**Robotic lawn mower for small gardens**

**Who needs it and why**
- Owners of small gardens who want the grass kept short without doing it themselves. It works alone inside a buried boundary wire.
- We sell online. The mower travels as a single parcel, and nobody sets it up for the customer.

**What it must do**
- Keep up to 400 m² cut, working at most 12 hours a day.
- Run 1.2 hours per charge on an 18 V battery system, drawing 25 W on average.
- Climb 25% slopes and turn round in passages 600 mm wide.
- Cut at three heights or more, from 25 mm or lower to 40 mm or higher, set by hand without tools.

**Limits**
- At most 600 × 400 × 250 mm and 7 kg.
- Lives outdoors in sun and rain, and is hosed down: IPX5.

**Safety and abuse**
- IEC 60335-2-107 applies.
- Cutting stops within 2 s when the mower is lifted by its body or handle, tipped over, or stopped by hand.
- Withstands a 150 N palm on the stop control, a 100 N jerk on the carrying handle, a 30 N fingertip on a charging contact, and 170 N from a stone at the edge of the cutter.

**Must fit our charging station**
- Its arm reaches 55 mm into the mower.
- It carries two upward-facing contacts, 32 mm apart and 160 mm above the lawn.
- It supplies 28 V at 1.3 A.

**Delivery and returns**
- Survives a 0.8 m drop in its carton.
- Arrives assembled.
- Owners replace worn cutting parts themselves with one common hand tool.

**Volume**
- 100,000 a year.

# The design

## What the lawn asks for

I assume a mass of 6.1 kg, or 60 N.

- **Slope:** 60 N × (0.24 slope + 0.12 rolling in grass) = 21.6 N. On wheels of 96 mm radius that is 21.6 × 0.096 / 2 = 1.0 N m each.
- **Energy:** 25 W × 1.2 h = 30 Wh. Five 18650 cells give 18 V × 2.1 Ah = 38 Wh.
- **Area:** a 160 mm cut at 0.35 m/s sweeps 200 m² an hour, or 240 m² per charge. Putting 30 Wh back at 1.3 A takes about 1.3 h. Twelve hours then sweep about 1,150 m², nearly three passes over 400 m².

## Choosing the layout

| Question | Chosen | Rejected, and why |
|---|---|---|
| Turning in 600 mm | Two driven wheels at the nose, one caster at the tail | Steered axle: 300 mm wheelbase at 45° lock needs more than 940 mm. Four skidding wheels: each drags about 470 mm sideways per half turn |
| Cutter | Three small blades swinging on a disc | Rigid blade: a stone meets the whole rotor's 9 J, against about 0.5 J in one swinging blade |
| Cutting height | Disc slides on a carrier under the motor | Raising the motor needs a watertight joint that travels 25 mm |
| Dry box | Deep tub, open downwards, with a shallow floor | Deep tub with a lid puts the long seam at the top, under the rain |

Turning about the drive axle, the tail sweeps 343 mm to one side and the nose about 182 mm to the other, so a half turn takes 525 mm.

## Driving without tearing the lawn

Each wheel has a bought 18 V brushless gearmotor, 80:1, rated 1.5 N m with 3 N m peak, against the 1.0 N m needed. At 35 rpm, 1.5 N m is 5.5 W from a 15 W motor. The gearbox's two ball bearings carry the wheel; the middle of the tread stands 20 mm outside the gearbox face. Forty staggered lugs give grip.

The battery stands ahead of the axle to load the driven wheels. I estimate the centre of mass about 70 mm behind the axle. Uphill the wheels then carry about 41 N and need a grip of 21.6 / 41 = 0.53.

## Cutting, and meeting stones

The disc turns at 2,900 rpm directly on a 30 W motor. Each 2.5 g blade pulls outward with 0.0025 × 0.062 × 304² = 14 N. The blades are sharp on both long edges, since the disc turns either way.

The disc's sleeve is reamed to 20 mm and slides on a carrier turned to 19.95 mm. A spring draws a conical cross pin into one of three seats, for 20, 32.5 or 45 mm. Pushing the knob takes 9 to 17 N. At the lowest setting the sleeve still overlaps the carrier by 23 mm.

A 170 N stone at the lowest cut acts 75.5 mm below the motor shaft's shoulder. That gives 12.8 N m, or 255 MPa in the 8 mm shaft, and about 270 MPa at its M4 hole and flat. Plain low-carbon steel could yield there, so the motor is ordered with a shaft of quenched and tempered 42CrMo4, which yields above 600 MPa. That shaft must still be tested.

A fin on each side of the disc ends 4 mm below the lowest cut and clears the blade tips by about 6 mm.

## Stopping when lifted

One sensor cannot cover every grip:

- **By the shell:** it floats on four rubber buffers and rises 6 mm on its bushes, taking a magnet away from a Hall sensor at the nose.
- **By the handle:** this belongs to the chassis, so the shell does not move. The caster drops 6 mm instead, pushed by a spring, and takes its own magnet away from a second sensor.
- **Tipped over:** a tilt sensor on the main board.
- **By hand:** the stop button opens a break contact. It lands on the chassis after 3 mm, before the switch's 4 mm travel ends, so the 150 N bypasses the switch.

All of these clear one latch that cuts and brakes the three motors. Taking the disc as 0.1 kg, its inertia is ½ × 0.1 × 0.064² = 0.0002 kg m². Stopping it in 2 s takes 0.0002 × 304 / 2 = 0.03 N m; the motor is rated 0.08 N m.

The caster weighs only 0.8 N, which dirt on its spindle could hold up. Its spring adds 3 N on the lawn and still 2 N after the drop. Too strong a spring would raise the tail and stop the mower. Nose down on a 25% slope, with the centre of mass about 85 mm up, the caster carries 60 × (0.97 × 70 − 0.24 × 85) / 308 = 9.3 N, against 3.8 N from spring and weight.

## Docking through the handle

The tail port guides the station's arm and is also the handle. A free 0.6 mm contact plate would see 30 N × 24 mm / 0.72 mm³ = 1,000 MPa under a fingertip. The plates therefore lie in grooves in the port's roof, which backs them, deeper than the fingers grip.

## Keeping water out

- The floor's tongue squeezes a 4 mm foam cord to 2.8 mm. All ten rim screws stand outside it.
- Hard collars set the three motor gaskets from 3 mm to 2 mm, whatever the screw torque.
- O-rings seal the gearboxes, stop switch, panel screws and vent. The membrane vent evens out pressure.
- Rain under the keypad panel leaves through six notches.

## Pieces at 100,000 a year

| Pieces | Material | Process | What it asks of the shape |
|---|---|---|---|
| Shell, skirt, drive wheels, caster wheel | PP | Injection moulding | Even walls, draft; slides for the wheel arches |
| Both chassis halves, cover, trim, panel, button, port, wheel caps and rings | ASA | Injection moulding | 2.2 to 3.5 mm main walls |
| Battery bracket | ABS | Injection moulding | One pull direction |
| Lift bushes | Acetal | Injection moulding | Core pin through the bore |
| Drive and cutter housings, hubs, disc, fork | PA6-GF30 | Injection moulding; disc sleeve reamed | Ribs instead of thick sections |
| Disc carrier | Aluminium A380 | Die casting, then turning | Tapered bore, machined guide |
| Blades; wheel washers; contact plates | 420 steel; 304 steel; phosphor bronze | Stamping | Flat blanks, one bend in the plates |
| Height pin, caster spindle and axle; blade screws | 304 steel; 23MnB4 | Cold heading | Round, stepped profiles |
| Three springs | 304 steel | Coiling | Closed ends |
| Gaskets | Closed-cell EPDM foam | Die cutting | Flat outlines |
| Two circuit boards | FR4 | Etching and placing | Parts hang below the main board |

Motors, battery, keypad, switches, bearings, seals, connectors and most screws are bought.

## Wires, assembly and repair

No wire crosses a turning joint. Each motor's loom enters through a notch beside its opening, inside the seal. The cutter's loom has a loop, so the floor can lie beside the tub while it is plugged in.

The tub is built first: button, panel and keypad, then battery, boards and drives. The tail follows with its caster, port and loom. The cutter goes on the floor, its plug goes in, then the battery's, and ten screws close the box. Shell, cover, wheels and blades finish the mower.

Blades change with one 3 mm hex key. A new battery means removing the ten floor screws and the bracket's two, and renewing the seal.

## Check against the brief

- **400 m² in 12 h:** to be tested; random paths overlap.
- **1.2 h at 25 W, 18 V:** battery energy sufficient when new, 30 of 38 Wh; its fade at nearly five charges a day, and the average draw, to be tested.
- **25% slope:** torque met, 1.0 of 1.5 N m; grip to be tested.
- **600 mm passage:** to be tested. A half turn takes 525 mm, but the tail's 343 mm fits only if the mower first stands at least 43 mm off centre. The controller therefore steers it 80 mm off centre by the wire's signal, then swings the tail to the wider side. That leaves 37 mm at the tail and 38 mm at the nose.
- **Heights:** met, 20, 32.5 and 45 mm, without tools.
- **Size and mass:** size met, about 520 × 340 × 220 mm; the assumed 6.1 kg is to be weighed.
- **IPX5, IEC 60335-2-107, 2 s stop:** to be tested.
- **Sun:** to be tested; the PP parts still need a UV-stabilised grade.
- **Boundary wire:** to be tested; three coils sense it.
- **Palm, handle, fingertip and stone loads:** to be tested; load paths as above. The handle's jerk pulls its two foot screws with 100 × 67 / 32 = 210 N; their hold is to be worked out.
- **Station:** contact positions met, 32 mm apart and 160 mm up. Reach missed, unless the arm's tip is thinner than about 5 mm: it comes to 343 − 55 = 288 mm behind the axle, but the plates' screw bosses stand in its way from 292 mm. The port's back must move 5 mm forward. Charging at 28 V and 1.3 A, contact pressure and docking accuracy to be tested.
- **0.8 m carton drop:** to be tested.
- **Arrives assembled, one tool for blades:** met, with a 3 mm hex key.
- **100,000 a year:** the processes suit it; output to be tested.

Weak spots, all but the last still open; the knob's and the caster's await the tests of the latch and the spring:

- The height knob sits under the mower among the blades, so the owner must switch off first. In case that is forgotten, the controller holds the latch clear, whatever key is pressed, while any sensor shows the mower tipped or lifted.
- Wet uphill grip is thin, because the slope shifts weight to the tail. If wet grass doesn't give 0.53, the wheels need deeper lugs or the nose more weight.
- Dirt on the caster's spindle, or grass in its spring, could still delay the lift signal. Whether the spring's 2 to 3 N overcomes them is to be tested.
- The battery bracket limits carton shock to about 20 g, and pads that crush evenly by 40 mm already give 0.8 / 0.04 = 20 g. The carton, not drawn yet, needs deeper pads, or the bracket more strength.
- The two wheel plugs are alike, so the final test turns each wheel alone to catch a swap.

I hold back the release until the port, the PP's grade and the carton are settled, and the cutter's shaft, the latch, the caster's spring, the wet grip and the steering have passed their tests.

design.py (build123d, millimetres) builds the pieces and their assembly, and ends with product, the parts list, where each made piece names the folder of its shop programs. Its other words: bodies: what moves as one, the first standing still; joins: how the copies of a body hold; joints: a tree, each at 0 in the pose drawn; after: joints that move first; holds_by: the pair that keeps a setting, or hand, or load; lifted: off the floor for this move; stops: copies that meet at the end of a range; couples: gears, screws, belts and cables; followers: pushed along until they touch; rolls: how it runs on the floor; springs: their two ends; cables: drawn only; order: each copy with the way it comes from, and how far; show: about six seconds of the product at work; along: threaded on before the wire is fixed; yearly: how many are made in a year; spec: the ratings, loads, sizes and flows of such a product; drives: what moves each axis; tools: tool points with their payload; unit: two parts of one bought reducer or screw. Part 1 of 3:

FILE: design.py
"""Robotic lawn mower for small lawns: two driven front wheels, a tail caster, a three-blade disc and a floating body.

x points to the tail and y to the mower's right; the origin lies on the lawn under the drive axle.
"""
import functools
import math

from build123d import *


# ---------------------------------------------------------------- axes
AXLE_Z, WHEEL_Y, WHEEL_TURN = 96, 126, 171
CUTTER_X, CUT_HEIGHT, CUT_STEP = 125, 32.5, 12.5  # three heights: 20, 32.5 and 45
CASTER_X, CASTER_TRAIL, CASTER_R = 293, 15, 28
FLOAT, STOP_TRAVEL, LATCH_TRAVEL, CASTER_DROP = 6, 3, 4, 6
GEAR_RATIO = 80

# ---------------------------------------------------------------- body
CROWN_X, CROWN_Z, FENDER_Y, FENDER_Z = 100, 207.5, 158, 218
# Half outlines, from the nose to the tail
COVER_EDGE = [(-156, 0), (-150, 42), (-133, 82), (-104, 118), (-66, 143), (-30, 154), (5, 157), (42, 153), (78, 143), (112, 135), (150, 128), (195, 116), (238, 93), (271, 52), (283, 0)]
TRIM_OUTER = [(-80, 0), (-77, 21), (-68, 40), (-52, 55), (-30, 64), (0, 68), (40, 70), (82, 70), (124, 68), (160, 65), (190, 61), (213, 53), (231, 39), (242, 21), (246, 0)]
TRIM_INNER = [(-48, 0), (-46, 15), (-39, 29), (-27, 41), (-10, 48), (15, 51), (48, 53), (85, 54), (124, 53), (158, 51), (186, 48), (206, 44), (222, 33), (232, 17), (235, 0)]
# The shell at the same stations: its shoulder (x, y, z) and its waist (x, y)
SHOULDER = [(-165, 0, 154), (-159, 44, 154), (-142, 87, 154), (-112, 126, 160), (-72, 152, 188), (-33, 164, 205), (5, 167, 210), (45, 164, 201), (83, 153, 183), (118, 145, 172), (158, 140, 171), (207, 130, 173), (262, 109, 176), (315, 67, 180), (338, 0, 182)]
WAIST = [(-170, 0), (-164, 46), (-148, 92), (-119, 136), (-78, 161), (-35, 169), (5, 171), (47, 169), (88, 162), (124, 150), (162, 144), (211, 135), (265, 113), (319, 69), (341, 0)]
SHELL_WALL, WAIST_Z, SHOULDER_DEPTH, DECK_DEPTH = 3.5, 100, 12, 9.5
LEDGES, LEDGE_DROOP = [(126, 3.2, 122), (91, 3.0, 108)], 14  # the bumper's ledges: height, step, half length
TUCK_Z, TUCK = 106, 11  # the nose leans back under this height
ARCH_Z, ARCH_Y, ARCH_R, ARCH_BEVEL = 84, 154, 109, 25
LOWER_EDGE = [(-260, 54), (-143, 54), (-132, 43), (-60, 43), (60, 28), (125, 28), (150, 88), (200, 112), (250, 126), (300, 132), (420, 134)]
CREASE, CREASE_FLARE = [(95, 20), (118, 80), (135, 105), (160, 117), (200, 125), (256, 136), (345, 146)], 6  # the tail's flank leans out down to this line
NOTCH_X, NOTCH_HALF, NOTCH_Z = 300, 66, 172  # round the charging port
COVER_WALL, COVER_LIP, COVER_GAP, TRIM_WALL = 3, 4, (2, 4.5), 2.2  # the gap under the cover's lip, at the nose and at the tail
CLIPS, CLIP_W, CLIP_T, BARB = [(-120, 56, 154), (60, 100, 181), (240, 55, 178)], 10, 2, 0.6  # x, y, and the floor of the clip's pocket
CLIP_RAMP = 0.4  # each of the cover's clips lets go at about 17 N
MOUNTS = [(-100, 86, 124), (178, 98, 135)]  # x, y, and the seat of each rubber buffer
BUFFER_D, BUFFER_H, BUSH_D, BUSH_FLANGE = 20, 20, 10, 2
MAGNET_X, MAGNET_Z, MAGNET_D, MAGNET_H = -100, 166, 15, 5
DRAINS = [(-132, 0), (-112, 26), (-112, -26)]

# ---------------------------------------------------------------- console
PLINTH_Z, TRAY_Z, PANEL_END, PANEL_WALL = 180.5, 188, 183, 2.2
KEYPAD_X, KEYPAD_Z, BEZEL_D, KEYPAD_D, KEY_R = 134, 205, 80, 57, 20
CONSOLE_ENDS, CONSOLE_SIDE_R = [(1, 49), (188, 47)], 780  # centre and radius of each end
PANEL_CROWN = [(-60, 194.5), (5, 209.5), (70, 208.5), (135, 209.5), (200, 203.5)]  # poles of the panel's centre line
PANEL_SCREWS, PANEL_BOSS_D, WELL_H = [(0, 32), (173, 39)], 5.8, 2.2
TRAY_DRAINS, TRAY_DRAIN_W, TRAY_DRAIN_H = [(-48, 14), (88, 56), (235, 14)], 10, 3
BUTTON = [(185, 0), (185, 16), (185, 31), (187, 42), (196, 44), (209, 39), (221, 29), (229, 15), (232, 0)]
BUTTON_PAD = [(191, 0), (191, 13), (191, 24), (192, 32), (198, 33), (206, 30), (214, 22), (219, 12), (221, 0)]
BUTTON_X, BUTTON_SHOULDER_Z, BUTTON_TOP_Z, BUTTON_WALL = 205, 202, 212, 2.4
BUTTON_FLANGE = TRAY_Z - PANEL_WALL - PLINTH_Z - STOP_TRAVEL  # it lands on the chassis before the switch's travel ends
PLUNGER_Z, SWITCH_D, SWITCH_TRAVEL = 190, 10, 4

# ---------------------------------------------------------------- chassis
TUB, TUB_CORNER, TUB_WALL, TUB_DRAFT = [(-128, 30), (-55, 88), (60, 88), (150, 82), (222, 65), (248, 36)], 14, 3.5, 1.5
RIM_Z, ROOF_Z, NOSE_ROOF_X, NOSE_ROOF_Z = 58, 172, -60, 146
FLANGE_W, FLANGE_H, GROOVE, GROOVE_H, CORD_D = 7.2, 7.4, (0.3, 4.7), 4.5, 4
RIM_SCREWS, LUG_OFFSET = [(0, 0.1), (0, 0.9), (1, 0.95), (3, 0.0), (4, 0.92)], 11  # which side of the outline, and how far along it
SKIRT_POST = (251, 66)
PILOT_39, PILOT_29, CLEAR_39, CLEAR_29 = 3.1, 2.3, 4.4, 3.3  # holes for 3.9 and 2.9 thread-forming screws
FLOOR_WALL, VENT_X, VENT_D = 3.5, -85, 12
DISH = [(74, 54), (62, 72), (38, 88)]  # radius and height of the dish's underside
GUARD_EDGE, GUARD_OFFSET, GUARD_T = [(62, 49), (92, 16), (190, 16), (220, 49)], 3.6, 2.2  # the fins end 4 under the lowest cut
LOOM_NOTCH_AT, LOOM_NOTCH_D = 23, 14  # beside each motor's opening, for its loom
BATTERY_X, BATTERY_Z, BATTERY = -45, 88, (26, 105, 72)
BATTERY_PAD, PAD_GAP = (12, 60, 3), 2  # a foam pad presses the pack into its cradles
BRACKET_X, BRACKET_TOP, BRACKET_WALL, BRACKET_SCREW_Y = -75, 140, 2.4, 6
SENSOR_X, SENSOR_SIZE = -122, (34, 55)
BOARD_X, BOARD_Z, BOARD_SIZE, BOARD_T = 132, 160, (160, 92), 1.6  # its middle, its upper face
BOARD_HOLES = [(-76, 40), (64, 38)]
BOARD_POST = (-16, 42)  # a crossed post on each side backs the board where the cutter and the battery are plugged in
GROMMET_Z, GROMMET_D = 150, 18  # the hole passes the tail lead's plug
GROMMET_BORES = [(-2.5, 0, 2), (2.5, 0, 2), (-2.5, -4, 1.2), (0, -4, 1.2), (2.5, -4, 1.2)]  # y, z and diameter of each wire
# Connectors on the main board: place on the board, ways, turn
SOCKETS = {"left": (-60, 36, 8, 0), "right": (-60, -36, 8, 0), "cutter": (-30, -36, 10, 0), "battery": (-34, 36, 4, 0), "tail": (70, 15, 6, 0)}
RIBBON_AT, FLEX_AT, STOP_AT, SENSOR_PLUG_AT = (-72, 15), (-75, -10), (72, -16), (20, 14)
PLUG_PITCH, SOCKET_H, PLUG_H, CONTACT_Z = 4.2, 13, 7, 8
STOP_PINS, STOP_SOCKET, STOP_CONTACT_Z = [(-1, 0), (1, 0)], (5.9, 4.5, 6), 4  # small enough for the switch's hole
SKIRT_TOP = [(60, 0), (60, 60), (72, 112), (115, 125), (160, 124), (207, 116), (255, 97), (300, 61), (320, 0)]
SKIRT_FOOT = [(55, 0), (55, 64), (68, 122), (115, 136), (162, 133), (212, 124), (264, 106), (316, 68), (341, 0)]
SKIRT_EDGE, SKIRT_RISE, SKIRT_Z, SKIRT_WALL = [(112, 20), (160, 26), (260, 42), (400, 60)], 30, 135, 3.5
SKIRT_LEDGE, SCALLOP = 32, (165, 255, 7)  # the rim's height at the front; the hollow in each flank: from, to and depth
BEARING_Z = (76, SKIRT_Z - CASTER_DROP - 7)  # two 608 bearings, the upper one sunk by the caster's drop
DROP_SENSOR, DROP_SCREW = (CASTER_X - 13.5, 11, 25, 3), (CASTER_X - 16, 9.5)  # the Hall switch's middle and size, and its screws
PORT_X, PORT_Z, PORT_BACK, PORT_MOUTH, PORT_WALL = (280, 345), 153.5, (104, 25), (130, 33), 3
PORT_SCREW, PORT_FOOT, SHELF_Z = (270, 33), (302, 33), 143.5
PLATE_Y, PLATE_Z, PLATE_W, PLATE_T, PLATE_L, PLATE_FOOT, PLATE_SCREW_Z = 16, 160, 12, 0.6, 28, 13, 152
PLATE_LEAN = 0.6  # the plates follow the draft of their grooves
PAD_HALF, PAD_RAMP = 32, (310, 317)  # the port's roof steps down to back the plates

# ---------------------------------------------------------------- drive (z runs outward from the wheel's inner face)
FRAME_Z, FRAME, FRAME_SCREW = -26, (76, 52), (33.5, 21.5)
GASKET_T, GASKET_GAP, SPACER_D = 3, 2, 7  # closed-cell foam, squeezed by a third
GASKET_NOTCH = SPACER_D / 2 + 0.2
HOUSING, HOUSING_BOX, HOUSING_WALL, GEARBOX_FACE = (78, 54), (57, 52), 3.5, -7
GEARBOX_D, GEARBOX_L, GEARBOX_PILOT, GEARBOX_PCD, GEARBOX_SEAL, MOTOR_D, MOTOR_L = 42, 47, 22, 31, 38, 42, 56
SHAFT_D, SHAFT_FLAT, HUB_Z, WEB_Z, HUB_D, HUB_PCD, WASHER_D, WASHER_T = 10, 4, 1, 17, 16, 26, 36, 1.5
TREAD_W, TREAD_R, WHEEL_WALL, LUG_COUNT, LUG_W, WHEEL_RIBS, WELL_R = 26, 92.5, 3.5, 40, 4, 10, 26
RIM_BEAD = (85, 29)  # inner radius and top of the smooth rim round the cap
HUB_TOP = WEB_Z + WHEEL_WALL - 0.3
CAP_Z, CAP_SPHERE, CAP_WALL, RING_R, RING_W, RING_DEPTH, NOTCHES = 40, 420, 2.2, 84, 4.6, 4, 5
NOTCH_OUTER, NOTCH_INNER = (47.5, 5.5, 9.2), (33.5, 11, 13.8)  # a notch's tip, its half width there and at the rim
CAP_CLIPS, CAP_CLIP_W = [(20, 0), (-18, 11), (-18, -11)], 8

# ---------------------------------------------------------------- cutter
CUTTER_FACE_Z, CUTTER_L, CUTTER_PCD, CUTTER_SHAFT_D, CUTTER_JOURNAL_D = 103, 44, 29, 8, 10
MODULE_R, MODULE_PCD, MODULE_WALL, MODULE_LIP = 37.7, 61, 3.2, 2.3
CUTTER_GASKET = (36, 72)  # bore and outside
CARRIER_Z = (45, 86, 94, 98.5)  # its foot, the tube's ceiling, the top of the boss, the shaft's shoulder
GUIDE_D, GUIDE_PLAY, CARRIER_BORE, CARRIER_BOSS_D, CARRIER_NECK_D = 20, 0.05, (14.8, 13.2), 18, 15
SET_SCREW_Z, SET_SCREW_L, CUTTER_FLAT, END_WASHER = 90.5, 5, 3.5, (12, 1)
DISC_R, DISC_Z, DISC_WALL, SLEEVE_H, SLEEVE_D, WINDOW_R, WINDOW_D = 64, 3, 3, 49, 26.6, 34, 30
LATCH_Z, LATCH_D, STEM_D, LATCH_CONE, LATCH_TAIL = 33, 9.5, 5, (7.2, 10, 10), 30  # the cone's from, to and angle; the tail balances knob and spring
KNOB_COLLAR, KNOB_RIM, SPRING_SEAT, SPIGOT = (8, 5.2), (16, 4), 12.2, 13.2  # a DIN 466 knurled nut M4, and two faces on the sleeve
BLADES, PIVOT_R, BLADE, BLADE_HOLE, BLADE_TAIL, BEVEL = 3, 54, (35, 18, 0.6), 5.7, 9.5, 20
SHOULDER_D, SHOULDER_H, SCREW_SOCKET = 5.4, 1, (3, 1.8)

CASTER_FLUTES, CASTER_FLUTE = 16, (4.5, 1)  # across the tread: how many, how wide and how deep
CASTER_W, FORK_Y, FORK_TOP, FORK_WALL, FORK_BOSS = 34, 21.5, 64, 3, (58.5, 73)
SPINDLE_D, SPINDLE_PLAY, SPINDLE_TOP, COLLAR_D, AXLE_D, AXLE_HOLE = 8, 0.03, SKIRT_Z + 3.5, 12, 6, 6.1
DROP_MAGNET = (5, 5)
CASTER_SPRING = (19.2, 21.2)  # bore and outside; it bears on the lower bearing's outer ring

UP = Vector(0, 0, 1)
BASE = (Align.CENTER, Align.CENTER, Align.MIN)


# ================================================================ plain features
def both(places):
    """Each place, and its mirror image on the other side of the mower."""
    return [(p[0], side * p[1], *p[2:]) for p in places for side in (1, -1)]


def around(radius, count, first=0):
    return [(radius * math.cos(a), radius * math.sin(a)) for a in (math.radians(first + 360 * k / count) for k in range(count))]


def post(x, y, root, tip, d, draft=0.0):
    """A round post or hole that is d across at its tip and widens to its root."""
    plane, height = Plane((x, y, root), z_dir=(0, 0, tip - root)), abs(tip - root)
    return Solid.make_cone(d / 2 + height * math.tan(math.radians(draft)), d / 2, height, plane) if draft else Solid.make_cylinder(d / 2, height, plane)


def rib(x0, x1, y0, y1, root, tip, draft=0.0):
    """A rib or slot of that plan at its tip, which thickens to its root."""
    more = abs(tip - root) * math.tan(math.radians(draft))
    (x0, x1), (y0, y1) = sorted((x0, x1)), sorted((y0, y1))
    low, high = [[(x0 - m, y0 - m, z), (x1 + m, y0 - m, z), (x1 + m, y1 + m, z), (x0 - m, y1 + m, z)] for z, m in ((root, more), (tip, 0))]
    sides = [[low[k - 1], low[k], high[k], high[k - 1]] for k in range(4)]
    return Solid(Shell([Face(Wire.make_polygon(corners)) for corners in (low, high, *sides)]))


def turned(*profile):
    """A solid of revolution about z, from (radius, z) corners."""
    return Solid.revolve(Face(Wire.make_polygon([(r, 0, z) for r, z in profile])), 360, Axis.Z)


def side_cut(line, reach=260):
    """All that lies under a line of the side view."""
    corners = [*line, (line[-1][0], -40), (line[0][0], -40)]
    outline = Wire.make_polygon([(x, -reach, z) for x, z in corners])
    return Solid.extrude(Face(outline), (0, 2 * reach, 0))


# ================================================================ styled surfaces
def ease(t):
    t = min(max(t, 0), 1)
    return t * t * (3 - 2 * t)


def crown(x, y):
    """Height of the top surface: a long dome that blends into a fender over each wheel."""
    dome = CROWN_Z - (46 * ((CROWN_X - x) / 256) ** 2.6 if x < CROWN_X else 15 * ((x - CROWN_X) / 183) ** 2) - y * y / 725
    inboard = FENDER_Y - abs(y)
    fender = FENDER_Z - x * x / (240 if x < 0 else 205) - inboard / 5 - inboard**2 / 420
    return dome + 6 * math.log1p(math.exp((fender - dome) / 6))


def steepness(p):
    return math.hypot(1, crown(p.X + 0.5, p.Y) - crown(p.X - 0.5, p.Y), crown(p.X, p.Y + 0.5) - crown(p.X, p.Y - 0.5))


def loop(half, steps=3):
    """Points of the smooth closed curve through a half outline and its mirror image."""
    given = [Vector(*p) for p in half] + [Vector(p[0], -p[1], *p[2:]) for p in half[-2:0:-1]]
    poles, n = given, len(given)
    for _ in range(12):
        poles = [poles[i] + given[i] - (poles[i - 1] + poles[i] * 4 + poles[(i + 1) % n]) / 6 for i in range(n)]
    weights = [((1 - t) ** 3, 3 * t**3 - 6 * t * t + 4, 1 + 3 * (t + t * t - t**3), t**3) for t in (k / steps for k in range(steps))]
    return [sum((poles[(i + k - 1) % n] * (w[k] / 6) for k in range(4)), Vector()) for i in range(n) for w in weights]


def grown(points, by):
    """A clockwise outline, moved outward."""
    return [p + Vector(a.Y - b.Y, b.X - a.X).normalized() * by for a, p, b in zip(points[-1:] + points, points, points[1:] + points[:1])]


def between(a, b, t):
    return [p + (q - p) * t for p, q in zip(a, b)]


def draped(points, depth=0.0):
    """An outline laid on the top surface, or so far under it."""
    return [Vector(p.X, p.Y, crown(p.X, p.Y) - depth * steepness(p)) for p in points]


def level(points, z):
    return [Vector(p.X, p.Y, z) for p in points]


def ring(points):
    return Wire(Edge.make_spline(points, periodic=True, parameters=list(range(len(points) + 1))))


def chain(*parts):
    """Single rings and smooth bands of rings, joined by straight bands."""
    bands, last = [], None
    for part in parts:
        band = [part] if isinstance(part[0], Vector) else part
        bands += ([[last, band[0]]] if last else []) + ([band] if len(band) > 1 else [])
        last = band[-1]
    return bands


def skin(bands):
    """A solid lofted through bands of rings. Unless the bands close on themselves, both ends are flat."""
    faces = [f for band in bands for f in Shell.make_loft([ring(r) for r in band], ruled=len(band) == 2).faces()]
    ends = [] if bands[0][0] is bands[-1][-1] else [Face(ring(bands[0][0])), Face(ring(bands[-1][-1]))]
    return Solid(Shell(faces + ends))


def sheet(upper, lower):
    """The solid between an upper and a lower run of bands that share their first and last ring."""
    return skin(upper + [band[::-1] for band in lower[::-1]])


def oval(grow, root, tip, draft=1.5):
    """A drafted prism on the console's outline of four tangent arcs, so much larger at its tip."""
    (x0, r0), (x1, r1), grow = *CONSOLE_ENDS, grow + abs(tip - root) * math.tan(math.radians(draft))
    along = ((CONSOLE_SIDE_R - r0) ** 2 - (CONSOLE_SIDE_R - r1) ** 2 + (x1 - x0) ** 2) / (2 * (x1 - x0))
    centre = Vector(x0 + along, math.sqrt((CONSOLE_SIDE_R - r0) ** 2 - along**2))
    side = [centre + (Vector(x, 0) - centre).normalized() * (CONSOLE_SIDE_R + grow) for x in (x0, centre.X, x1)]
    points = [*side, Vector(x1 + r1 + grow, 0), *[Vector(p.X, -p.Y) for p in side[::-1]], Vector(x0 - r0 - grow, 0), side[0]]
    outline = Face(Wire([Edge.make_three_point_arc(*points[k:k + 3]) for k in (0, 2, 4, 6)]))
    with BuildPart() as prism:
        extrude(Plane((0, 0, root), x_dir=(1, 0, 0), z_dir=(0, 0, tip - root)) * outline, abs(tip - root), taper=draft)
    return prism.part


def button_prism(grow, root, tip):
    return Solid.extrude(Face(ring(level(grown(loop(BUTTON, 2), grow), root))), (0, 0, tip - root))


# ================================================================ body shell, top cover, trim
def bumper(p, z):
    """How far the nose stands out of the plain wall: two ledges, and the lean under them."""
    y = abs(p.Y) if p.X < 0 else 200
    steps = sum(step * ease((top - z) / 10 + 0.5) * ease((half + 14 - y) / 36) for top, step, half in LEDGES)
    return steps - TUCK * ease((134 - y) / 64) * (max(TUCK_Z - z, 0) / (TUCK_Z - 50)) ** 1.2


def crease_height(x):
    (x0, z0), (x1, z1) = next(pair for pair in zip(CREASE, CREASE[1:]) if x <= pair[1][0])
    return z0 + (z1 - z0) * max(x - x0, 0) / (x1 - x0)


def shell_skin(inset):
    edge, opening = loop(COVER_EDGE), loop(TRIM_INNER)
    rim = [p - UP * (COVER_GAP[1] - COVER_GAP[0]) * ease(p.X / 120) for p in draped(grown(edge, -2 - inset / 2), COVER_LIP + COVER_GAP[0] + inset)]
    shoulder = [p - UP * (inset * steepness(e) * 0.9) for p, e in zip(grown(loop(SHOULDER), -inset), edge)]
    waist = grown(loop(WAIST), -inset)
    outward = [q - p for p, q in zip(waist, grown(waist, 1))]
    foot, rows = 21, 24

    def wall(k):
        points, plain = [], foot + 5 * k
        for s, w, n in zip(shoulder, waist, outward):
            droop = LEDGE_DROOP * ease((abs(w.Y) - 85) / 50) * ease((-w.X - 30) / 70) * math.sin(math.pi * (k / rows) ** 1.6)
            z = plain - droop + (s.Z - SHOULDER_DEPTH - foot - 5 * rows) * (k / rows) ** 6 - inset * (1 - k / rows) ** 12
            crease = crease_height(w.X)
            above = 1.5 * math.log1p(math.exp((z - crease) / 1.5))
            swell = 1 - max((crease + above - WAIST_Z) / (s.Z - WAIST_Z), 0) ** 2
            flare = CREASE_FLARE * ease((w.X - 85) / 50) * ease((345 - w.X) / 110) * (1 - above / (s.Z - crease))
            points.append(Vector(s.X + (w.X - s.X) * swell, s.Y + (w.Y - s.Y) * swell, z) + n * ((WAIST_Z - z) / 55 * swell + bumper(w, plain) + flare))
        return level(points, foot - inset) if k == 0 else points

    side = [wall(k) for k in range(rows + 1)]
    blend = [[b * (1 - t) ** 2 + s * (2 * t * (1 - t)) + a * t * t + (s - (a + b) / 2) * (3 * (t * (1 - t)) ** 2) for b, s, a in zip(side[-1], shoulder, rim)] for t in (k / 10 for k in range(1, 11))]
    deck = [draped(between(grown(edge, -9), grown(opening, -6), k / 5), DECK_DEPTH + inset) for k in range(6)]
    return skin(chain(side + blend, deck, level(grown(opening, -12), 184 - inset)))


def shell_form(inset):
    """The shell as a solid with the pockets in its deck, or the room that lies so far inside it."""
    with BuildPart() as form:
        add(shell_skin(inset))
        pockets = [post(x, y, 215, z + BUFFER_H + SHELL_WALL - inset, 23 + 2 * inset, 5) for x, y, z in both(MOUNTS)]
        pockets += [rib(x - 8 - inset, x + 8 + inset, y - 6 - inset, y + 6 + inset, 215, z - inset, 5) for x, y, z in both(CLIPS)]
        pockets += [post(MAGNET_X, 0, 215, MAGNET_Z - inset * 0.8, MAGNET_D - 0.08 + 1.6 * inset, 1 if inset else 0)]
        add(pockets, mode=Mode.SUBTRACT)
    return form.part


def under_shell():
    """All that lies under the shell's lower edge, with the notch for the charging port."""
    with BuildPart() as cut:
        add(side_cut(LOWER_EDGE))
        with BuildSketch(Plane.YZ.offset(NOTCH_X)) as notch:
            half = [(NOTCH_HALF + 22, 120), (NOTCH_HALF + 22, 129), (NOTCH_HALF + 4, 133), (NOTCH_HALF - 2, NOTCH_Z)]
            Polygon(*half, *[(-y, z) for y, z in half[::-1]], align=None)
            fillet(notch.vertices().group_by(Axis.Y)[-2], 10)
            fillet(notch.vertices().group_by(Axis.Y)[-1], 13)
        extrude(amount=LOWER_EDGE[-1][0] - NOTCH_X)
        fillet([e for e in cut.edges().filter_by(Axis.Y) if 140 < e.center().X < 260 and e.center().Z > 0], 25)
    return cut.part


def wheel_arches(reach=200):
    slope = math.tan(math.radians(ARCH_BEVEL))
    radii = [ARCH_R + (y - ARCH_Y) * slope for y in (130, reach)]
    return [Solid.make_cone(*radii, reach - 130, Plane((0, 130 * side, ARCH_Z), x_dir=(0, 0, -1), z_dir=(0, side, 0))) for side in (1, -1)]


def shell_holes():
    holes = [oval(8, 215, 175, 1)] + [post(x, y, z + BUFFER_H + 5, z + BUFFER_H - 2, BUSH_D + 0.8, 1) for x, y, z in both(MOUNTS)]
    holes += [rib(x - CLIP_W / 2 - 0.4, x + CLIP_W / 2 + 0.4, y - math.copysign(CLIP_T + 0.8, y), y - math.copysign(BARB - 0.05, y), z + 2, z - 5, 0.6) for x, y, z in both(CLIPS)]
    return holes + [rib(x - 6, x + 6, y - 4, y + 4, 190, 150, 1) for x, y in DRAINS] + [post(MAGNET_X, 0, MAGNET_Z + 1, MAGNET_Z - 5, 4, 1)]


def make_body_shell():
    with BuildPart() as shell:
        add(shell_form(0))
        add([shell_form(SHELL_WALL), under_shell(), *wheel_arches()], mode=Mode.SUBTRACT)
        add(shell_holes(), mode=Mode.SUBTRACT)
    return shell.part


def cover_bands():
    """The top cover's upper and lower faces, each from the trim's seat to the outer edge."""
    edge, seat = loop(COVER_EDGE), grown(loop(TRIM_OUTER), 0.3)
    ledge, step = grown(seat, -6), TRIM_WALL - 0.3
    roll = [draped(grown(edge, -3.3 * (1 - math.sin(a))), 3 * (1 - math.cos(a))) for a in (math.radians(25 * k) for k in range(4))]
    top = [draped(between(seat, grown(edge, -3.3), k / 6)) for k in range(6)] + roll[:1]
    under = [draped(between(grown(seat, 4), grown(edge, -4.2), k / 6), COVER_WALL) for k in range(7)]
    inner, outer = draped(ledge, step + 2.2), draped(grown(edge, -0.05), COVER_LIP)
    upper = chain(inner, draped(grown(ledge, 0.6), step), draped(grown(seat, -0.2), step), top) + chain(roll, outer)
    return upper, chain(inner, draped(grown(seat, 1.5), step + 2.2), under, draped(grown(edge, -2.2), COVER_LIP), outer)


def clip(root, floor, wall, width, ramp=0.0):
    """A snap blade that hangs from root; the notch in its +y face takes a wall whose top is at floor. A ramp on the barb lets it pull off."""
    tip, catch = floor - wall - 5.5, floor - wall - 0.1
    lean = lambda z: (z - tip) / 110
    with BuildPart() as blade:
        with BuildSketch(Plane.YZ):
            Polygon((0.2 - CLIP_T, tip), (-BARB - 0.2, tip), (0, catch - 2), (0, catch - ramp), (-BARB, catch), (-BARB, floor), (0, floor), (lean(root) - lean(floor), root), (0.2 - CLIP_T - lean(root), root), align=None)
        extrude(amount=width, both=True)
        add(rib(-width / 2, width / 2, -9, 9, root + 1, tip - 1, 0.6), mode=Mode.INTERSECT)
    return blade.part


def cover_clips():
    clips = []
    for x, y, z in both(CLIPS):
        roof = Plane((x, y, crown(x, y) - COVER_WALL / 2), z_dir=(crown(x - 0.5, y) - crown(x + 0.5, y), crown(x, y - 0.5) - crown(x, y + 0.5), 1))
        clips.append((Location((x, y), 0 if y > 0 else 180) * clip(crown(x, y) + 3, z, SHELL_WALL, CLIP_W - 1, CLIP_RAMP)).split(roof, Keep.BOTTOM))
    return clips


def magnet_keeper():
    """The rib that shuts the lift magnet into its pocket"""
    return rib(MAGNET_X - 3, MAGNET_X + 3, -0.7, 0.7, crown(MAGNET_X, 0) - COVER_WALL / 2, MAGNET_Z + MAGNET_H + 0.4, 1)


def make_top_cover():
    with BuildPart() as cover:
        add(sheet(*cover_bands()))
        add([*cover_clips(), magnet_keeper()])
    return cover.part


def trim_bands():
    """The trim ring's upper and lower faces, each from its inner lip to its outer edge."""
    edge, opening, step = loop(TRIM_OUTER), loop(TRIM_INNER), TRIM_WALL - 0.3
    inner, outer = draped(grown(opening, -0.3), 6), draped(edge, step)
    top = [draped(between(grown(opening, 1), grown(edge, -0.1), k / 3), -0.3) for k in range(4)]
    under = [draped(between(grown(opening, 2.1), grown(edge, -5.7), k / 2), step) for k in range(3)]
    return chain(inner, draped(opening, 0.7), top, outer), chain(inner, draped(grown(opening, 1.5), 6), under, outer)


def make_trim_ring():
    with BuildPart() as trim:
        add(sheet(*trim_bands()))
    return trim.part


def make_lift_bush():
    """The shell slides on it, and its flange ends the lift"""
    top = SHELL_WALL + FLOAT
    with BuildPart() as bush:
        add(turned((2.3, 0), (BUSH_D / 2 - 0.5, 0), (BUSH_D / 2 - 0.1, 0.5), (BUSH_D / 2, top), (9, top), (8.9, top + BUSH_FLANGE), (2.15, top + BUSH_FLANGE)))
    return bush.part


# ================================================================ console
def panel_form(inset):
    """The centre panel as a solid: a tray under the trim, and the domed field inside it."""
    field = Face.make_bezier_surface([[(x, y, z + rise - inset) for y, rise in ((-60, -5), (0, 5), (60, -5))] for x, z in PANEL_CROWN])
    with BuildPart() as form:
        add(oval(-2.8 - inset, PLINTH_Z + 1, 212))
        add(Solid.extrude(field, (0, 0, 40)), mode=Mode.SUBTRACT)
        split(bisect_by=Plane((PANEL_END - inset, 0, TRAY_Z), z_dir=(1, 0, 0.03)), keep=Keep.BOTTOM)
        # the keypad lies in a shallow dish, which shows as a crescent ahead of it
        add(Pos(KEYPAD_X - 4, 0, KEYPAD_Z - 0.5 - inset) * turned((0, 0), (43, 0), (63, 7), (0, 7)), mode=Mode.SUBTRACT)
        add(oval(3 - inset, PLINTH_Z - inset, TRAY_Z - inset))
    return form.part


def tray_drains():
    """Notches in the tray's foot let out the rain that runs in round the keypad and the stop button"""
    half = TRAY_DRAIN_W / 2
    return [rib(x - half, x + half, y - half, y + half, PLINTH_Z - 1, PLINTH_Z + TRAY_DRAIN_H, 5) for x, y in both(TRAY_DRAINS)]


def make_centre_panel():
    with BuildPart() as panel:
        add(panel_form(0))
        add(panel_form(PANEL_WALL), mode=Mode.SUBTRACT)
        add(tray_drains(), mode=Mode.SUBTRACT)
        add([post(x, y, crown(x, y) - 1.5, PLINTH_Z, PANEL_BOSS_D, 0.6) for x, y in both(PANEL_SCREWS)])
        chamfer([e for e in panel.edges().filter_by(GeomType.CIRCLE) if abs(2 * e.radius - PANEL_BOSS_D) < 0.01 and e.center().Z < TRAY_Z], 0.4)
        add([post(x, y, PLINTH_Z, crown(x, y) - 3, PILOT_29 - 0.3, 0.5) for x, y in both(PANEL_SCREWS)], mode=Mode.SUBTRACT)
        add([post(KEYPAD_X, 0, 195, 212, BEZEL_D + 0.8), button_prism(0.5, TRAY_Z - 4, TRAY_Z + 0.1)], mode=Mode.SUBTRACT)
    return panel.part


def button_form(inset):
    base, pad = grown(loop(BUTTON, 2), -inset), grown(loop(BUTTON_PAD, 2), -inset * 0.8)
    foot, shoulder, top = TRAY_Z - PANEL_WALL - BUTTON_FLANGE, BUTTON_SHOULDER_Z - inset, BUTTON_TOP_Z - inset
    flank = [level(between(base, pad, t), z) for t, z in ((0.06, shoulder), (0.3, shoulder + 1.3), (0.55, shoulder + 2.8), (0.72, shoulder + 5.5), (0.85, top - 1.4), (1.05, top))]
    return skin(chain(level(grown(base, 0.2), foot - inset), flank))


def make_stop_button():
    under_tray = TRAY_Z - PANEL_WALL
    with BuildPart() as button:
        add([button_form(0), button_prism(2, under_tray - BUTTON_FLANGE, under_tray)])
        add(button_form(BUTTON_WALL), mode=Mode.SUBTRACT)
        # a crossed stem centres the spring and bears on the switch
        add([rib(BUTTON_X - a, BUTTON_X + a, -b, b, BUTTON_TOP_Z - 1, PLUNGER_Z, 0.5) for a, b in ((6, 0.6), (0.6, 6))])
    return button.part


def make_stop_spring():
    with BuildPart() as spring:
        add(turned((7, 0), (8, 0), (8, STOP_SPRING), (7, STOP_SPRING)))
    return spring.part


STOP_SPRING = BUTTON_TOP_Z - BUTTON_WALL - PLINTH_Z


# ================================================================ chassis
def tub_plan(grow=0.0, z=RIM_Z):
    with BuildSketch(Plane.XY.offset(z)) as plan:
        Polygon(*[(x, -y) for x, y in TUB], *TUB[::-1], align=None)
        fillet(plan.vertices(), TUB_CORNER)
        if grow:
            offset(amount=grow)
    return plan.sketch


def beside_tub(side, share, distance):
    a, b = Vector(*TUB[side]), Vector(*TUB[side + 1])
    p = a + (b - a) * share + Vector(a.Y - b.Y, b.X - a.X).normalized() * distance
    return round(p.X, 1), round(p.Y, 1)


LUGS = both([beside_tub(side, share, LUG_OFFSET) for side, share in RIM_SCREWS])
# Hollow towers outside the seal carry the buffers and the skirt: x, y, top, diameter
TOWERS = both([(*MOUNTS[0], BUFFER_D + 2), (*MOUNTS[1][:2], SKIRT_Z - SKIRT_WALL, BUFFER_D + 2), (*SKIRT_POST, SKIRT_Z - SKIRT_WALL, 19)])
BOARD_SCREWS = both([(BOARD_X + x, y) for x, y in BOARD_HOLES])
WHEEL_FRAMES = [Location((0, side * WHEEL_Y, AXLE_Z), (-90 * side, 0, 0)) for side in (-1, 1)]
MODULE_SCREWS = around(MODULE_PCD / 2, 3, 30)
FRAME_SCREWS = [(i * FRAME_SCREW[0], j * FRAME_SCREW[1]) for i in (1, -1) for j in (1, -1)]
MOTOR_OPENING = [(0, MOTOR_D + 2), (LOOM_NOTCH_AT, LOOM_NOTCH_D)]


def tub_form(inset):
    """The upper chassis as a solid with plinth, keypad turret and towers, or the room that lies so far inside it."""
    slope = Vector(NOSE_ROOF_Z - ROOF_Z, 0, NOSE_ROOF_X - TUB[0][0]).normalized()
    with BuildPart() as form:
        extrude(tub_plan(-inset), ROOF_Z - RIM_Z - inset, taper=TUB_DRAFT)
        split(bisect_by=Plane(Vector(NOSE_ROOF_X, 0, ROOF_Z) - slope * inset, z_dir=slope), keep=Keep.BOTTOM)
        fillet([e for e in form.edges() if e.bounding_box().min.Z > 135], 5 - inset)
        add([oval(5.5 - inset, ROOF_Z - 6, PLINTH_Z - inset), post(KEYPAD_X, 0, ROOF_Z, KEYPAD_Z - inset, BEZEL_D - 1 - 2 * inset, 1)])
        add([post(x, y, RIM_Z, top - inset, d - 1.8 * inset, 1) for x, y, top, d in TOWERS])
    return form.part


def tub_fittings():
    """Bosses and ribs that hang from the roof."""
    front, rear, top = BATTERY_X - BATTERY[0] / 2 - 0.3, BATTERY_X + BATTERY[0] / 2 + 0.3, BATTERY_Z + PAD_GAP + BATTERY[2]
    cradles = [rib(front - 7, rear + 7, y - 0.9, y + 0.9, 182, top - 22, 0.5) - rib(front, rear, y - 5, y + 5, top - 23, top, 1) for y in (-35, 35)]
    guides = [rib(SENSOR_X - 8, SENSOR_X + 5, side * 1.3, side * 2.7, 160, 129, 0.5) for side in (1, -1)]
    stop = rib(SENSOR_X + 20, SENSOR_X + 22, -8, 8, 165, BATTERY_Z + SENSOR_SIZE[1] + 0.3, 0.5)
    bosses = [post(x, y, 182, BOARD_Z, 6, 0.6) for x, y in BOARD_SCREWS] + [post(x, y, 175, BRACKET_TOP, 7.8, 0.6) for x, y in both([(BRACKET_X, BRACKET_SCREW_Y)])]
    ends = [rib(BATTERY_X - 7, BATTERY_X + 7, side * (BATTERY[1] / 2 + 0.4), side * (BATTERY[1] / 2 + 2.2), 182, top - 22, 0.5) for side in (1, -1)]
    posts = [Pos(BOARD_X + x, y) * rib(-a, a, -b, b, 182, BOARD_Z, 0.6) for x, y in both([BOARD_POST]) for a, b in ((3, 0.8), (0.8, 3))]
    return [*cradles, *ends, *guides, stop, *bosses, *posts]


def motor_frame():
    """The gasket frame round a wheel motor's opening, with a screw boss in each corner."""
    depth = WHEEL_Y + FRAME_Z - TUB[1][1] + 3
    with BuildPart() as frame:
        with BuildSketch(Plane.XY.offset(FRAME_Z)):
            RectangleRounded(*FRAME, FRAME[0] / 2 - FRAME_SCREW[0])
        extrude(amount=-depth, taper=-1)
        with BuildSketch(Plane.XY.offset(FRAME_Z)) as pocket:
            Rectangle(FRAME[0] - 5.6, FRAME[1] - 5.6)
            with Locations(*FRAME_SCREWS):
                Circle(GASKET_NOTCH + 2, mode=Mode.SUBTRACT)
            fillet(pocket.vertices(), 1.5)
        extrude(amount=-depth, taper=1, mode=Mode.SUBTRACT)
        add([post(x, y, FRAME_Z, FRAME_Z - 13.5, PILOT_39 - 0.15, 0.5) for x, y in FRAME_SCREWS], mode=Mode.SUBTRACT)
    return frame.part


def ears(root, tip, places, radius):
    """Flat ears that tie things beside the rim to it."""
    shapes = []
    for x, y, *_ in places:
        near = tub_plan(1).faces()[0].outer_wire().closest_points(Vertex(x, y, RIM_Z))[0]
        with BuildSketch(Plane.XY.offset(root)) as ear:
            with Locations(Location(((x + near.X) / 2, (y + near.Y) / 2), math.degrees(math.atan2(y - near.Y, x - near.X)))):
                Rectangle(math.hypot(x - near.X, y - near.Y), 2 * radius)
            with Locations((x, y)):
                Circle(radius)
        shapes.append(Solid.extrude(ear.sketch.face(), (0, 0, tip - root)))
    return shapes


def tower_webs():
    webs = []
    for x, y, top, d in TOWERS:
        near = tub_plan().faces()[0].outer_wire().closest_points(Vertex(x, y, RIM_Z))[0]
        span = math.hypot(x - near.X, y - near.Y)
        webs.append(Location((x, y), math.degrees(math.atan2(near.Y - y, near.X - x))) * rib(d / 2 - 2, span + 3, -0.8, 0.8, RIM_Z + 1, top - 12, 0.5))
    return webs


def make_upper_chassis():
    with BuildPart() as tub:
        add(tub_form(0))
        extrude(tub_plan(FLANGE_W), FLANGE_H, taper=1)
        add([*ears(RIM_Z, RIM_Z + 3, LUGS, 7), *ears(RIM_Z, RIM_Z + 3, TOWERS, 9), *tower_webs()])
        add([post(x, y, RIM_Z, RIM_Z + 17, 8, 1) for x, y in LUGS] + [place * motor_frame() for place in WHEEL_FRAMES])
        add([post(x, y, PLINTH_Z - 1, PLINTH_Z + WELL_H, PANEL_BOSS_D + 5.2, 1) for x, y in both(PANEL_SCREWS)])
        skirt_bosses = [post(x, y, SKIRT_Z, SKIRT_Z - 16, 7.8, 1) for x, y in both([SKIRT_POST])]
        add(tub_form(TUB_WALL).cut(*tub_fittings(), *skirt_bosses), mode=Mode.SUBTRACT)
        # the groove for the sealing cord
        add(extrude(tub_plan(GROOVE[1]), GROOVE_H, taper=1, mode=Mode.PRIVATE) - extrude(tub_plan(GROOVE[0]), GROOVE_H, taper=-1, mode=Mode.PRIVATE), mode=Mode.SUBTRACT)
        holes = [post(x, y, RIM_Z, RIM_Z + 14.5, PILOT_39 - 0.15, 0.5) for x, y in LUGS]
        holes += [post(x, y, BOARD_Z, BOARD_Z + (16 if x > BOARD_X else 15), PILOT_29 - 0.15, 0.5) for x, y in BOARD_SCREWS]
        holes += [post(x, y, BRACKET_TOP, BRACKET_TOP + 23, PILOT_39 - 0.25, 0.5) for x, y in both([(BRACKET_X, BRACKET_SCREW_Y)])]
        holes += [post(x, y, SKIRT_Z, SKIRT_Z - 17, PILOT_39 - 0.15, 0.5) for x, y in both([SKIRT_POST])]
        holes += [post(x, y, top - 5, top + 1, 4.4, 1) for x, y, top, _ in TOWERS[:4]]
        holes += [post(x, y, PLINTH_Z - 4, PLINTH_Z + 1, CLEAR_29, 1) for x, y in both(PANEL_SCREWS)] + [post(BUTTON_X, 0, PLINTH_Z - 4, PLINTH_Z + 1, SWITCH_D)]
        holes += [post(x, y, PLINTH_Z + WELL_H, PLINTH_Z, PANEL_BOSS_D + 2.3, 1) for x, y in both(PANEL_SCREWS)]  # wells for O-rings 5.5 x 1.5 round the panel's bosses
        holes += [post(BUTTON_X, 0, PLINTH_Z, PLINTH_Z - 0.8, SWITCH_D + 2.4, 1)]  # seat for an O-ring 10 x 1
        holes += [place * post(x, 0, FRAME_Z, FRAME_Z - 19, d, 1) for place in WHEEL_FRAMES for x, d in MOTOR_OPENING]
        holes += [Pos(TUB[-1][0], 0, GROMMET_Z) * Rot(0, 90, 0) * post(0, 0, 2, -8, GROMMET_D, 1)]
        # the keypad's seat, the slot for its tail and the notch in its bezel
        holes += [post(KEYPAD_X, 0, KEYPAD_Z + 1, KEYPAD_Z - 0.6, KEYPAD_D + 0.6), rib(KEYPAD_X - 24, KEYPAD_X - 22, -7.2, 7.2, KEYPAD_Z - 5, KEYPAD_Z, 1)]
        holes += [rib(KEYPAD_X - 41, KEYPAD_X - 36, -1.2, 1.2, KEYPAD_Z + 1, KEYPAD_Z - 1)]
        add(holes, mode=Mode.SUBTRACT)
    return tub.part


def dish_form(inset):
    """The hollow over the cutting disc, with the seat of the cutting module, or the form that lies so far above it."""
    (r0, z0), (r1, z1), (r2, z2) = DISH
    seat = CUTTER_FACE_Z + inset
    return Pos(CUTTER_X) * turned((0, z0 - 1), (r0 + 0.7 + 1.2 * inset, z0 - 1), (r1 + 0.7 * inset, z1 + 0.75 * inset), (r2 + inset + 0.3, z2 + 0.55 * inset), (r2 + inset, seat), (0, seat))


def blade_guards():
    """A fin on each side of the disc, inside the skirt"""
    under, lowest = RIM_Z - FLOOR_WALL, min(z for _, z in GUARD_EDGE)
    with BuildPart() as fins:
        extrude(tub_plan(GUARD_OFFSET + GUARD_T / 2, lowest), under - lowest, taper=-0.6)
        extrude(tub_plan(GUARD_OFFSET - GUARD_T / 2, lowest), under - lowest, taper=0.6, mode=Mode.SUBTRACT)
        add(side_cut([(-300, RIM_Z), (GUARD_EDGE[0][0] - 8, RIM_Z), *GUARD_EDGE, (GUARD_EDGE[-1][0] + 8, RIM_Z), (300, RIM_Z)]), mode=Mode.SUBTRACT)
    return fins.part


def make_lower_chassis():
    under, middle, seat = RIM_Z - FLOOR_WALL, sum(GROOVE) / 2, CUTTER_FACE_Z
    with BuildPart() as floor:
        extrude(tub_plan(FLANGE_W), -FLOOR_WALL, taper=1)
        add(ears(RIM_Z - 3, RIM_Z, LUGS, 7))
        # the tongue that presses the sealing cord, and a stiffening lip underneath
        add(extrude(tub_plan(middle + 1.1), 1.7, mode=Mode.PRIVATE) - extrude(tub_plan(middle - 1.1), 1.7, mode=Mode.PRIVATE))
        add(extrude(tub_plan(3.5, under), -5.5, taper=1.5, mode=Mode.PRIVATE) - extrude(tub_plan(1, under), -5.5, taper=-1.5, mode=Mode.PRIVATE))
        add(blade_guards())
        add([dish_form(FLOOR_WALL).split(Plane.XY.offset(under + 1))] + [post(CUTTER_X + x, y, seat + 1, seat + 15, 7.8, 1) for x, y in MODULE_SCREWS])
        add([rib(x, 66, y - 1, y + 1, RIM_Z - 1, RIM_Z + 9, 1) for x, y in both([(-112, 25), (-78, 52)])] + [rib(x - 1, x + 1, -y, y, RIM_Z - 1, RIM_Z + 9, 1) for x, y in ((-68, 66), (-36, 78), (-4, 78), (28, 78))])
        add(dish_form(0), mode=Mode.SUBTRACT)
        # a ring guards the vent
        add(Pos(VENT_X) * turned((15, under - 5.5), (17, under - 5.5), (17.2, under + 1), (14.8, under + 1)))
        holes = [post(x, y, under - 1, RIM_Z + 1, CLEAR_39) for x, y in LUGS] + [post(VENT_X, 0, under - 1, RIM_Z + 1, VENT_D + 0.2)]
        holes += [post(VENT_X, 0, under, under + 1.2, VENT_D + 4, 1)]  # seat for an O-ring 12 x 1.5
        holes += [post(CUTTER_X + x, y, seat, seat + 12.5, PILOT_39 - 0.15, 0.5) for x, y in MODULE_SCREWS] + [post(CUTTER_X, y, seat - 1, seat + 5, d, 1) for y, d in MOTOR_OPENING]
        add(holes, mode=Mode.SUBTRACT)
    return floor.part


def make_sealing_cord():
    path = tub_plan(sum(GROOVE) / 2, RIM_Z + GROOVE_H - CORD_D / 2).faces()[0].outer_wire()
    with BuildPart() as cord:
        with BuildSketch(Plane(path @ 0, z_dir=path % 0)):
            Circle(CORD_D / 2)
        sweep(path=path)
    return cord.part


def bracket_cup(inset):
    return rib(BRACKET_X - 11.6 + inset, BRACKET_X + 11.6 - inset, -14 + inset, 14 - inset, BATTERY_Z - BRACKET_WALL - inset, BRACKET_TOP - inset, 1)


def make_battery_bracket():
    """A cross under the battery; its deep pocket is screwed to the roof, and its fork takes the sensor board."""
    rear, board_end = BATTERY_X + BATTERY[0] / 2 + 0.3, SENSOR_X + SENSOR_SIZE[0]
    with BuildPart() as bracket:
        with BuildSketch(Plane.XY.offset(BATTERY_Z)) as plate:
            with Locations(((rear + 3 + board_end - 2) / 2, 0)):
                RectangleRounded(rear + 3 - board_end + 2, 40, 3)
            with Locations((BATTERY_X, 0)):
                SlotOverall(84, 18, rotation=90)
            with Locations((board_end - 6, 0)):
                RectangleRounded(18, 12, 2)
        extrude(amount=-BRACKET_WALL)
        add([bracket_cup(0), rib(rear + 0.2, rear + 2.2, -14, 14, BATTERY_Z - 1, BATTERY_Z + 10, 1)])
        add([rib(board_end - 6, board_end + 2, side * 1.2, side * 2.8, BATTERY_Z - 1, BATTERY_Z + 14, 0.6) for side in (1, -1)])
        add(bracket_cup(BRACKET_WALL), mode=Mode.SUBTRACT)
        add([post(x, y, BRACKET_TOP - 4, BRACKET_TOP + 1, CLEAR_39) for x, y in both([(BRACKET_X, BRACKET_SCREW_Y)])], mode=Mode.SUBTRACT)
    return bracket.part


def make_main_board():
    with BuildPart() as board:
        with BuildSketch():
            RectangleRounded(*BOARD_SIZE, 2)
            with Locations(*both(BOARD_HOLES)):
                Circle(1.6, mode=Mode.SUBTRACT)
        extrude(amount=BOARD_T)
    return board.part


def make_sensor_board():
    with BuildPart() as board:
        Box(*SENSOR_SIZE, BOARD_T, align=Align.MIN)
    return board.part


# ================================================================ skirt and charging port
def skirt_rings(inset):
    """The guard under the tail, from its foot up: a rim, a ledge, and a flank that narrows and is scalloped behind each wheel."""
    top, foot, (start, end, depth) = grown(loop(SKIRT_TOP, 4), -inset), grown(loop(SKIRT_FOOT, 4), -inset), SCALLOP

    def flank(f, p, inward, share):
        rise = SKIRT_RISE * max(f.X - 70, 0) / 270
        z = 10 + rise - inset / 3 + (SKIRT_Z - 10 - rise - inset * 2 / 3) * share
        above = z + inset * 0.45 - rise - SKIRT_LEDGE
        hollow = depth * ease((f.X - start) / 35) * ease((end - f.X) / 35) * ease(above / 20)
        return f + (p - f) * (0.12 * share + 0.28 * share**2 - 0.07 + 0.3 * ease(above / 14) + 0.37 * ease((above - 4) / 44)) + inward * hollow + UP * z

    return [[flank(f, p, q - f, k / 24) for f, p, q in zip(foot, top, grown(foot, -1))] for k in range(25)]


def under_skirt():
    return side_cut([(0, SKIRT_Z + 40), (SKIRT_EDGE[0][0] - 3, SKIRT_Z + 40), *SKIRT_EDGE])


def make_skirt():
    low, high = BEARING_Z
    under, seat = SKIRT_Z - SKIRT_WALL, 22 / 2 - 0.04
    with BuildPart() as skirt:
        add(skin(chain(skirt_rings(SKIRT_WALL)[::-1], skirt_rings(0))))
        add(under_skirt(), mode=Mode.SUBTRACT)
        add([post(CASTER_X, 0, under + 1, low, 27, 0.6)] + [Location((CASTER_X, 0), a) * rib(11, reach, -0.8, 0.8, under + 1, low + 16, 0.5) for a, reach in ((-105, 52), (105, 52), (180, 34))])
        add([post(x, y, SKIRT_Z - 1, SHELF_Z, 8, 1) for x, y in both([PORT_SCREW])] + [post(x, y, under + 1, SKIRT_Z - 10, 5.8, 1) for x, y in both([DROP_SCREW])])
        extrude(tub_plan(0, under - 1), SKIRT_WALL + 2, taper=1, mode=Mode.SUBTRACT)
        # seats for two 608 bearings, 22 x 7
        holes = [Pos(CASTER_X) * turned((0, low - 1), (11.5, low - 1), (11.5, low), (seat, low + 0.5), (seat, low + 7), (9.7, low + 7), (10.15, high), (seat, high), (seat, high + 6.5), (11.3, high + 7), (11.4, SKIRT_Z + 1), (0, SKIRT_Z + 1))]
        holes += [post(x, y, under - 1, SKIRT_Z + 1, CLEAR_39) for x, y in both([SKIRT_POST, MOUNTS[1][:2]])]
        holes += [post(x, y, under - 1, SKIRT_Z + 1, CLEAR_29) for x, y in both([PORT_FOOT])]
        holes += [post(x, y, SHELF_Z, under - 1, PILOT_39 - 0.15, 0.5) for x, y in both([PORT_SCREW])]
        holes += [post(x, y, SKIRT_Z, SKIRT_Z - 8, PILOT_29 - 0.15, 0.5) for x, y in both([DROP_SCREW])]
        add(holes, mode=Mode.SUBTRACT)
    return skirt.part

def roof_pad(inset):
    lift, (start, end), back = PORT_WALL - inset, PAD_RAMP, PORT_X[0] - 1
    low, top = PLATE_Z + 0.1 + 1.1 * lift, PORT_Z + PORT_MOUTH[1] / 2
    with BuildPart() as pad:
        with BuildSketch(Plane.XZ):
            Polygon((back, low - 0.3), (start - lift / 2, low), (end - lift / 2 + top - low - (end - start), top), (back, top), align=None)
        extrude(amount=PAD_HALF + 1, both=True)
        add(along_x(back, 0, PORT_Z) * rib(-30, 30, lift - PAD_HALF, PAD_HALF - lift, 0, 50, 1), mode=Mode.INTERSECT)
    return pad.part


def port_form(inset):
    with BuildPart() as form:
        for x, (width, height) in zip((PORT_X[0] + inset, PORT_X[1] + inset), (PORT_BACK, PORT_MOUTH)):
            with BuildSketch(Plane.YZ.offset(x)):
                with Locations((0, PORT_Z)):
                    RectangleRounded(width - 2 * inset, height - 2 * inset, 0.36 * height - inset)
        loft(ruled=True)
        add(roof_pad(inset), mode=Mode.SUBTRACT)
    return form.part


def behind_port():
    """All that lies behind the mouth, which follows the tail's curve."""
    with BuildPart() as cut:
        with BuildSketch(Plane.XY.offset(PORT_Z)):
            with BuildLine():
                mouth = ThreePointArc((316, -76), (PORT_X[1] - 2, 0), (316, 76))
                Polyline(mouth @ 1, (316, 120), (400, 120), (400, -120), (316, -120), mouth @ 0)
            make_face()
        extrude(amount=70, both=True)
    return cut.part


def along_x(x, y, z):
    return Location((x, y, z), (0, 90, 0))


def make_charging_port():
    """The funnel that takes the station's contact arm; it is also the carrying handle, and the plates lie sunk in its roof beyond the grip."""
    back = PORT_X[0]
    with BuildPart() as port:
        add([port_form(0)] + [post(x, y, PORT_Z - 10, SKIRT_Z, 7, 1) for x, y in both([PORT_FOOT])])
        add([port_form(PORT_WALL), behind_port()], mode=Mode.SUBTRACT)
        # a shelf with two gussets, and a boss, a slot and a groove for each charging plate
        shelf = along_x(back, 0, SHELF_Z) * rib(-2.85, -0.15, -42, 42, 1, -17, 0.9)
        gussets = [along_x(back, y, SHELF_Z) * rib(-13, -1, -1, 1, 1, -12, 1) for y in (-41, 41)]
        add([shelf, *gussets] + [along_x(back, y, PLATE_SCREW_Z) * post(0, 0, 2, 12.5, 6, 1) for y in (-PLATE_Y, PLATE_Y)])
        holes = [along_x(back, y, PLATE_SCREW_Z) * post(0, 0, 0, 10.5, PILOT_29 - 0.1, 0.5) for y in (-PLATE_Y, PLATE_Y)]
        holes += [along_x(back, y, PLATE_Z) * rib(-PLATE_T, low, -PLATE_W / 2 - 0.3, PLATE_W / 2 + 0.3, reach, 0, PLATE_LEAN) for y in (-PLATE_Y, PLATE_Y) for low, reach in ((2.2, 4), (1, PAD_RAMP[1] - back))]
        holes += [post(x, y, SHELF_Z - 1, SHELF_Z + 4, CLEAR_39) for x, y in both([PORT_SCREW])] + [post(x, y, SKIRT_Z, SKIRT_Z + 6.7, PILOT_29 - 0.1, 0.5) for x, y in both([PORT_FOOT])]
        add(holes, mode=Mode.SUBTRACT)
    return port.part


def make_charging_plate():
    """A contact blade along x, whose foot hangs from x = 0."""
    radius, lean = 2 * PLATE_T, math.radians(PLATE_LEAN)
    foot, behind = Vector(-math.sin(lean), -math.cos(lean)) * PLATE_FOOT, Vector(-math.cos(lean), math.sin(lean)) * PLATE_T
    corner = (-PLATE_T * math.tan(math.pi / 4 - lean / 2), PLATE_T)
    with BuildPart() as plate:
        with BuildSketch(Plane.XZ) as section:
            Polygon(foot, (0, 0), (PLATE_L, 0), (PLATE_L, PLATE_T), corner, foot + behind, align=None)
            fillet(section.vertices().sort_by_distance((0, 0))[0], radius)
            fillet(section.vertices().sort_by_distance(corner)[0], radius + PLATE_T)
        extrude(amount=PLATE_W / 2, both=True)
        fillet(plate.edges().filter_by(Axis.Z).group_by(Axis.X)[-1], 3)
        add(Rot(0, PLATE_LEAN, 0) * along_x(0, 0, PLATE_SCREW_Z - PLATE_Z) * post(0, 0, -2, 1, CLEAR_29), mode=Mode.SUBTRACT)
    return plate.part


# ================================================================ wheel drive
HOUSING_END = GEARBOX_FACE + HOUSING_WALL


def housing_form(inset):
    flange = FRAME_Z + GASKET_GAP
    with BuildPart() as form:
        with BuildSketch(Plane.XY.offset(flange)):
            RectangleRounded(HOUSING_BOX[0] - 2 * inset, HOUSING_BOX[1] - 2 * inset, 10 - inset)
        extrude(amount=HOUSING_END - flange - inset, taper=1.5)
        fillet(form.edges().group_by(Axis.Z)[-1], 4.3 - inset)
    return form.part


def make_motor_housing():
    flange = FRAME_Z + GASKET_GAP
    with BuildPart() as housing:
        with BuildSketch(Plane.XY.offset(flange)):
            RectangleRounded(*HOUSING, HOUSING[0] / 2 - FRAME_SCREW[0])
        extrude(amount=HOUSING_WALL)
        # collars bear on the chassis, and so set the gasket's squeeze
        add([housing_form(0)] + [post(x, y, flange, FRAME_Z, SPACER_D) for x, y in FRAME_SCREWS])
        add(housing_form(HOUSING_WALL), mode=Mode.SUBTRACT)
        holes = [post(x, y, FRAME_Z, flange + HOUSING_WALL, CLEAR_39) for x, y in FRAME_SCREWS]
        holes += [post(0, 0, GEARBOX_FACE, HOUSING_END, GEARBOX_PILOT + 0.2)] + [post(x, y, GEARBOX_FACE, HOUSING_END, CLEAR_39) for x, y in around(GEARBOX_PCD / 2, 3)]
        # a groove for an O-ring 38 x 1.5, outside the gearbox's screws
        add([*holes, sleeve(GEARBOX_SEAL - 0.4, GEARBOX_SEAL + 3.2, GEARBOX_FACE, GEARBOX_FACE + 1.2)], mode=Mode.SUBTRACT)
    return housing.part


def gasket_outline():
    """(x, y, radius) corners of the housing's gasket, which is notched round the four collars."""
    (x, y), (notch_x, notch_y) = (v / 2 for v in HOUSING), (v - GASKET_NOTCH for v in FRAME_SCREW)
    quarter = [(x, notch_y, 1), (notch_x, notch_y, GASKET_NOTCH), (notch_x, y, 1)]
    half = quarter + [(-u, v, r) for u, v, r in quarter[::-1]]
    return half + [(-u, -v, r) for u, v, r in half]


def make_housing_gasket():
    with BuildPart() as gasket:
        with BuildSketch() as plan:
            Polygon(*[corner[:2] for corner in gasket_outline()], align=None)
            for x, y, radius in gasket_outline():
                fillet(plan.vertices().sort_by_distance((x, y))[0], radius)
            Circle(MOTOR_D / 2 + 2, mode=Mode.SUBTRACT)
        extrude(amount=GASKET_T)
    return gasket.part


def make_wheel_hub():
    """On the gearbox's flatted 10 shaft; its spigot stays short of the washer, which clamps the wheel"""
    with BuildPart() as hub:
        add([post(0, 0, WEB_Z - 1, HUB_Z, HUB_D - 0.5, 0.6), post(0, 0, WEB_Z - 3, WEB_Z, WASHER_D - 1), post(0, 0, WEB_Z, HUB_TOP, HUB_D - 0.2, 1)])
        add([post(x, y, WEB_Z - 1, HUB_Z + 2, 7.8, 0.6) for x, y in around(HUB_PCD / 2, 3)])
        add([Rot(0, 0, 120 * k) * rib(6, HUB_PCD / 2, -1.5, 1.5, WEB_Z - 1, HUB_Z + 3, 0.6) for k in range(3)])
        # the bore is narrowest at its waist, where the mould's two pins meet
        with BuildSketch(Plane.XY.offset((HUB_Z + HUB_TOP) / 2)):
            Circle(SHAFT_D / 2)
            split(bisect_by=Plane.YZ.offset(-SHAFT_FLAT), keep=Keep.TOP)
        extrude(amount=(HUB_TOP - HUB_Z) / 2, both=True, taper=-0.52, mode=Mode.SUBTRACT)
        add([post(x, y, WEB_Z, HUB_Z, PILOT_39 - 0.15, 0.5) for x, y in around(HUB_PCD / 2, 3)], mode=Mode.SUBTRACT)
        chamfer(hub.faces().sort_by(Axis.Z)[-1].outer_wire().edges(), 0.5)
    return hub.part


def make_wheel_washer():
    with BuildPart() as washer:
        with BuildSketch():
            Circle(WASHER_D / 2)
            Circle(2.7, mode=Mode.SUBTRACT)
            with PolarLocations(HUB_PCD / 2, 3):
                Circle(CLEAR_39 / 2, mode=Mode.SUBTRACT)
        extrude(amount=WASHER_T)
    return washer.part
